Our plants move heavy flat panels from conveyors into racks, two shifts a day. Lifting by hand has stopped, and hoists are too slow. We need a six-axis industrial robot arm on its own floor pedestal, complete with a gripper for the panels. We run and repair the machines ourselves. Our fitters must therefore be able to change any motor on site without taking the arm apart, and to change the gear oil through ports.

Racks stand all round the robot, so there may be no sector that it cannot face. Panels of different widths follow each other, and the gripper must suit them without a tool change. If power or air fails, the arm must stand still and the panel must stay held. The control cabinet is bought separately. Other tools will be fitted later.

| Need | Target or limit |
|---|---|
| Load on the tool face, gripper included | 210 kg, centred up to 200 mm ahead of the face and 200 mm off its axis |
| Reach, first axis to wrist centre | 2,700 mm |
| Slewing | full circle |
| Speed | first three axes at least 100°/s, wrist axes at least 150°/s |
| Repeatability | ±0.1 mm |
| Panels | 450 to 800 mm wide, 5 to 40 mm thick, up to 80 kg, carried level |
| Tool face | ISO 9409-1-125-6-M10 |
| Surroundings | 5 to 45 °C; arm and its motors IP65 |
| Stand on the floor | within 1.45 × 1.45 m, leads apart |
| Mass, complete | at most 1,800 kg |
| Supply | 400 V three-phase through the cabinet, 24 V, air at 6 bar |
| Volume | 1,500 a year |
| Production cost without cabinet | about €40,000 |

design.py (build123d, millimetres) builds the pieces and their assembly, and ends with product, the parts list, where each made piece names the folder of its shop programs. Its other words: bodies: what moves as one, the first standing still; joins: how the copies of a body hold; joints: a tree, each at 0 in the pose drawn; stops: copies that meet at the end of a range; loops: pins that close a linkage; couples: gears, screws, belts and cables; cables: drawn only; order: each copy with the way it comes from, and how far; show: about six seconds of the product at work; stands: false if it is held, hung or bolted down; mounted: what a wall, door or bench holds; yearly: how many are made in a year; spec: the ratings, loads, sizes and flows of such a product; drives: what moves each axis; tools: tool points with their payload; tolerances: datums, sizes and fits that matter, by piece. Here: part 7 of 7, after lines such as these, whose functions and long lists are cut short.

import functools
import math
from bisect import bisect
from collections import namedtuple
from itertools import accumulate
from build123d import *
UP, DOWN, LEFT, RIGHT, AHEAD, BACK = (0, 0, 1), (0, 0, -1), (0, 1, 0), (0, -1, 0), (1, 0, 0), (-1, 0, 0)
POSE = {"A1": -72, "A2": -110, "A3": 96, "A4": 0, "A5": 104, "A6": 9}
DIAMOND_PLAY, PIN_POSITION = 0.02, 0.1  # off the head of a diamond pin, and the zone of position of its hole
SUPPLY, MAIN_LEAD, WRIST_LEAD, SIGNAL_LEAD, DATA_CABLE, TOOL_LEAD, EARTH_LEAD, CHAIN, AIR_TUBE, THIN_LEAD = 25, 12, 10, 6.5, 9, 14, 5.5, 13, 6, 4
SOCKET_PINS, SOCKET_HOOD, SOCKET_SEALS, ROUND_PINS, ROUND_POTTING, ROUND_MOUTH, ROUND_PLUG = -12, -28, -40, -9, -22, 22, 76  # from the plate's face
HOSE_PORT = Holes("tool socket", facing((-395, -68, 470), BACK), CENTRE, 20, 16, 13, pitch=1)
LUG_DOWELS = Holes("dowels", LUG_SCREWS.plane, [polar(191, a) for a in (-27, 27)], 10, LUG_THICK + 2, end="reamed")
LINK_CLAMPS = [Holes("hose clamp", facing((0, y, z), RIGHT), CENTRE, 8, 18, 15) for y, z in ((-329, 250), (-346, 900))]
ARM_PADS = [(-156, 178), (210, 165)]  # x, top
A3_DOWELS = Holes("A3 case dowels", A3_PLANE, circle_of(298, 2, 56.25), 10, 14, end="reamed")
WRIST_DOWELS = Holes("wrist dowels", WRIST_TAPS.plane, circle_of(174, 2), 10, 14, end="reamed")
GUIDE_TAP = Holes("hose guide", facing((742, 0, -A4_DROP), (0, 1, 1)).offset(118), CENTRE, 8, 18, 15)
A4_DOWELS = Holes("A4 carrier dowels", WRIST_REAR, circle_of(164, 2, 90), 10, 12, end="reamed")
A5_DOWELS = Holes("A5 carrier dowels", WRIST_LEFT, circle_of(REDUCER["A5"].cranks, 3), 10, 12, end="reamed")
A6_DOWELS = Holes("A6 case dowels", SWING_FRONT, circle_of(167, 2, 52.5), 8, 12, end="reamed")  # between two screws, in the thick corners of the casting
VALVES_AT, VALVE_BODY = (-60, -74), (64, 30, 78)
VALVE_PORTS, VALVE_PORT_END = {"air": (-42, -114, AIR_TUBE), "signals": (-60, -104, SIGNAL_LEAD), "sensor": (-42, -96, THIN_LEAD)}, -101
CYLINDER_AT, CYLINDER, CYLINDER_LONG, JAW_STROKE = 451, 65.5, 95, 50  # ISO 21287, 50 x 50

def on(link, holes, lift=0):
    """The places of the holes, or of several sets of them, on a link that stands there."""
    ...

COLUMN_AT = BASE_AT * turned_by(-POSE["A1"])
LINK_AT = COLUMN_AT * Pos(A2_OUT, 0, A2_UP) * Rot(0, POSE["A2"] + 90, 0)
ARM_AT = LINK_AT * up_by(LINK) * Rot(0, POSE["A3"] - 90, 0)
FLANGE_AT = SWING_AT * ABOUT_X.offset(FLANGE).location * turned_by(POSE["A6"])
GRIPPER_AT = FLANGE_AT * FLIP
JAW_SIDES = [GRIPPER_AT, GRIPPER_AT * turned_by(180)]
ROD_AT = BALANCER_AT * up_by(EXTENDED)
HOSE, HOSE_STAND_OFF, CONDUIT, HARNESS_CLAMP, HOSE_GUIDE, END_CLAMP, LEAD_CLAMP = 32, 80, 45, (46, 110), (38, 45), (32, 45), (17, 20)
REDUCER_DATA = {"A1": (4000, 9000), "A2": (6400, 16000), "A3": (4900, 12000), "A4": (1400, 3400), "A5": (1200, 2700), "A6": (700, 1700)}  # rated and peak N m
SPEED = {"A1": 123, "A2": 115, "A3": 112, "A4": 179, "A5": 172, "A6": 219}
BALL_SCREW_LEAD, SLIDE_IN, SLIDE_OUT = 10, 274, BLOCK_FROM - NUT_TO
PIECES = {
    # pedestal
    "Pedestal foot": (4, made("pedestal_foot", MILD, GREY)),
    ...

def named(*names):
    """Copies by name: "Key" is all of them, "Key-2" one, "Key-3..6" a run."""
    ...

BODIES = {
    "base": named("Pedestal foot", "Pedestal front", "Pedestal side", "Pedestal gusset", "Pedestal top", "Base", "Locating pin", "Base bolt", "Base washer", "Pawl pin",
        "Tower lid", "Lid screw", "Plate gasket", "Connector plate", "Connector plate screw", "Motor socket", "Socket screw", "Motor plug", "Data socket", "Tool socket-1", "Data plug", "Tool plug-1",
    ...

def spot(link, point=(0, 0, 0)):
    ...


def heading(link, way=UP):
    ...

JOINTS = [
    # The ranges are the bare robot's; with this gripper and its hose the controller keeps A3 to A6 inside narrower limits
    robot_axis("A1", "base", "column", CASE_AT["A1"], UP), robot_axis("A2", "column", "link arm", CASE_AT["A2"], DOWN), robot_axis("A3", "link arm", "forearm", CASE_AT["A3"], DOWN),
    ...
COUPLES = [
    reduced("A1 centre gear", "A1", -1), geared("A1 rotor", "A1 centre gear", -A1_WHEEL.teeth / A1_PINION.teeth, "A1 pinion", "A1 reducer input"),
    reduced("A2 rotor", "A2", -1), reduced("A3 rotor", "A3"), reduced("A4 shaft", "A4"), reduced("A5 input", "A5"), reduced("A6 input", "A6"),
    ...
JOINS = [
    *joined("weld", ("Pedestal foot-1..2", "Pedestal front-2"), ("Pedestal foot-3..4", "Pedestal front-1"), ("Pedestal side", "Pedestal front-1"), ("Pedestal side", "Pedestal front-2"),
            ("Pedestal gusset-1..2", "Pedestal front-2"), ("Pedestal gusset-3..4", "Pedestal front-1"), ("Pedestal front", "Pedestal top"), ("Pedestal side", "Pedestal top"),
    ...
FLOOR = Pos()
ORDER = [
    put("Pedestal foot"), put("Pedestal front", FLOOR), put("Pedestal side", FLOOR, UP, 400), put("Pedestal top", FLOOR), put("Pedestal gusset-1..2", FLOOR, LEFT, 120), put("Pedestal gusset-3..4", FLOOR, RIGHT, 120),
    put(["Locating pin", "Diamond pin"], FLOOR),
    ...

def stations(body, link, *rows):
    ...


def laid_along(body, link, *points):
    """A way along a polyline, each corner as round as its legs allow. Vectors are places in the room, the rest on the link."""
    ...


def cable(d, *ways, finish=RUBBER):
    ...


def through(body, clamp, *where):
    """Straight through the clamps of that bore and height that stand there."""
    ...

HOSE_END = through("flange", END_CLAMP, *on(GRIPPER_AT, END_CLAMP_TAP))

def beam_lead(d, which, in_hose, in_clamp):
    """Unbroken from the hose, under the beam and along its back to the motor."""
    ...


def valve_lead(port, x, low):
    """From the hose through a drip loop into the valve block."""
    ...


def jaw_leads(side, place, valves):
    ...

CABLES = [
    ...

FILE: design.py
    # The tool hose: a slack loop behind the column, up the link arm, along the forearm, through a guide at its end, and round the wrist to a clamp on the beam.
    cable(HOSE, stations("column", *on(COLUMN_AT, HOSE_PORT, ROUND_PLUG), ((0, 0, 0), UP)),
          stations("column", COLUMN_AT, ((-680, -62, 262), (0.05, -0.2, -1)), ((-552, -182, 118), (0.8, -0.56, 0.06)), ((-400, -289, 284), (0.68, -0.3, 0.67)), ((-100, -340, 472), (0.8, -0.13, 0.58))),
          stations("link arm", LINK_AT, *[((0, holes.plane.origin.Y - HOSE_STAND_OFF, holes.plane.origin.Z + z), UP) for holes in LINK_CLAMPS for z in (-20, 20)]),
          stations("forearm", ARM_AT, ((0, -392, 60), (0.1, 0.22, 1)), ((30, -200, 250), (0.3, 0.94, 0.12)), *[((ARM_PADS[1][0] + x, -50, ARM_PADS[1][1] + HOSE_STAND_OFF - 2), AHEAD) for x in (-20, 20)]),
          through("forearm", HOSE_GUIDE, *on(ARM_AT, GUIDE_TAP)),
          stations("flange", GRIPPER_AT, ((200, 50, 345), (0, -1, 0)), ((115, -135, 180), (-0.5, -0.2, -0.84))), HOSE_END),
    beam_lead(WRIST_LEAD, 1, (24, -98), -3.3), beam_lead(SIGNAL_LEAD, -1, (15, -98), 5.1), valve_lead("air", 18, -135), valve_lead("signals", 10, -150),
    *jaw_leads(1, JAW_SIDES[0], VALVE_BODY[0] / 2 + VALVES_AT[0]), *jaw_leads(-1, JAW_SIDES[1], VALVE_BODY[0] / 2 - VALVES_AT[0]),
    cable(THIN_LEAD, laid_along("flange", GRIPPER_AT, (0, 0, -169), (0, 0, -153), *[(*VALVE_PORTS["sensor"][:2], z) for z in (-153, VALVE_PORT_END)])),
]

product = {
    "name": "Six-axis industrial robot, 210 kg at 2700 mm, on a pedestal, with a beam gripper",
    "yearly": 1500,
    "pieces": {name: entry for name, (_, entry) in PIECES.items()},
    "bodies": BODIES,
    "joins": JOINS,
    "tolerances": {piece: {"features": [{"at": spot(place), "position": PIN_POSITION} for place in on(FLOOR, pins, -5)]}
                   for piece, pins in (("Forearm", [A3_DOWELS, WRIST_DOWELS]), ("Wrist body", [A4_DOWELS, A5_DOWELS]), ("Swing frame", A6_DOWELS), ("Stop lug", LUG_DOWELS))},
    "joints": JOINTS,
    "couples": COUPLES,
    "loops": [{"between": ["rod", "link arm"], "at": spot(ROD_AT), "axis": heading(ROD_AT, LEFT)}],
    "stops": [stop for k, side, end_block in ((1, "right", "Thrust block-1"), (2, "left", "Bearing block-1")) for stop in (
        {"joint": f"{side} slide", "at": -SLIDE_IN, "between": [f"Slide plate-{k}", f"Post-{k}"]}, {"joint": f"{side} slide", "at": SLIDE_OUT, "between": [f"Nut bracket-{k}", end_block]},
        *[{"joint": f"{side} jaw", "at": end, "between": [f"Air piston-{k}", f"Air cylinder-{k}"]} for end in (0, JAW_STROKE)])],
    "drives": [
        # The counterbalance carries most of the weight on A2 and is not in its rating; the A6 motor turns with A4 as well as with A5
        *[{"joint": axis, "by": [f"{kind} motor stator-{k}", f"{kind} motor rotor-{k}"], "rated": REDUCER_DATA[axis][0], "peak": REDUCER_DATA[axis][1], "speed": SPEED[axis], "brake": True, **coupled}
          for axis, kind, k, coupled in (("A1", "Main", 1, {}), ("A2", "Main", 2, {}), ("A3", "Main", 3, {}), ("A4", "Wrist", 1, {}), ("A5", "Wrist", 2, {"with": "A4"}), ("A6", "Wrist", 3, {"with": "A5"}))],
        {"joint": "right slide", "by": ["Beam motor stator-1", "Beam motor rotor-1"], "rated": 1100, "peak": 3000, "speed": 400, "brake": True},
        *[{"joint": f"{side} jaw", "by": [f"Air cylinder-{k}", f"Air piston-{k}"], "rated": 1060, "peak": 1180, "speed": 200} for k, side in enumerate(("right", "left"), 1)],
    ],
    "tools": [{"on": "Tool flange-1", "at": spot(FLANGE_AT), "payload_kg": 210}],
    "cables": CABLES,
    "order": ORDER,
    "show": [{"move": {"A1": -45, "A2": 55, "A3": -5, "A5": -50, "A6": 30}, "seconds": 1.4}, {"move": {"right slide": -190}, "seconds": 0.6}, {"move": {"right jaw": 40, "left jaw": 40}, "seconds": 0.4},
             {"move": {"A1": 20, "A2": 15, "A3": -10, "A5": -5, "A6": 0}, "seconds": 1.2}, {"move": {"A1": 85, "A2": 45, "A3": -15, "A5": -30, "A6": -90}, "seconds": 1.1},
             {"move": {"right jaw": 0, "left jaw": 0, "right slide": 0}, "seconds": 0.6}, {"move": {"A2": 25, "A4": 90, "A5": -60}, "seconds": 0.9},
             {"move": dict.fromkeys(POSE, 0), "seconds": 1.3}],
    "stands": False,
    "mounted": named("Pedestal foot"),
    # 1070 kg for the robot; 505 kg for the pedestal and 37 kg for the gripper are estimates.
    # IP65 holds for the arm and its motors, not for the open gripper
    "spec": {"grams": 1612000, "volts": 400, "ip": 65, "mates": [["Tool flange-1", "PCD 125"]], "loads": [{"in": "Barrel-1", "bar": 330}]},
}
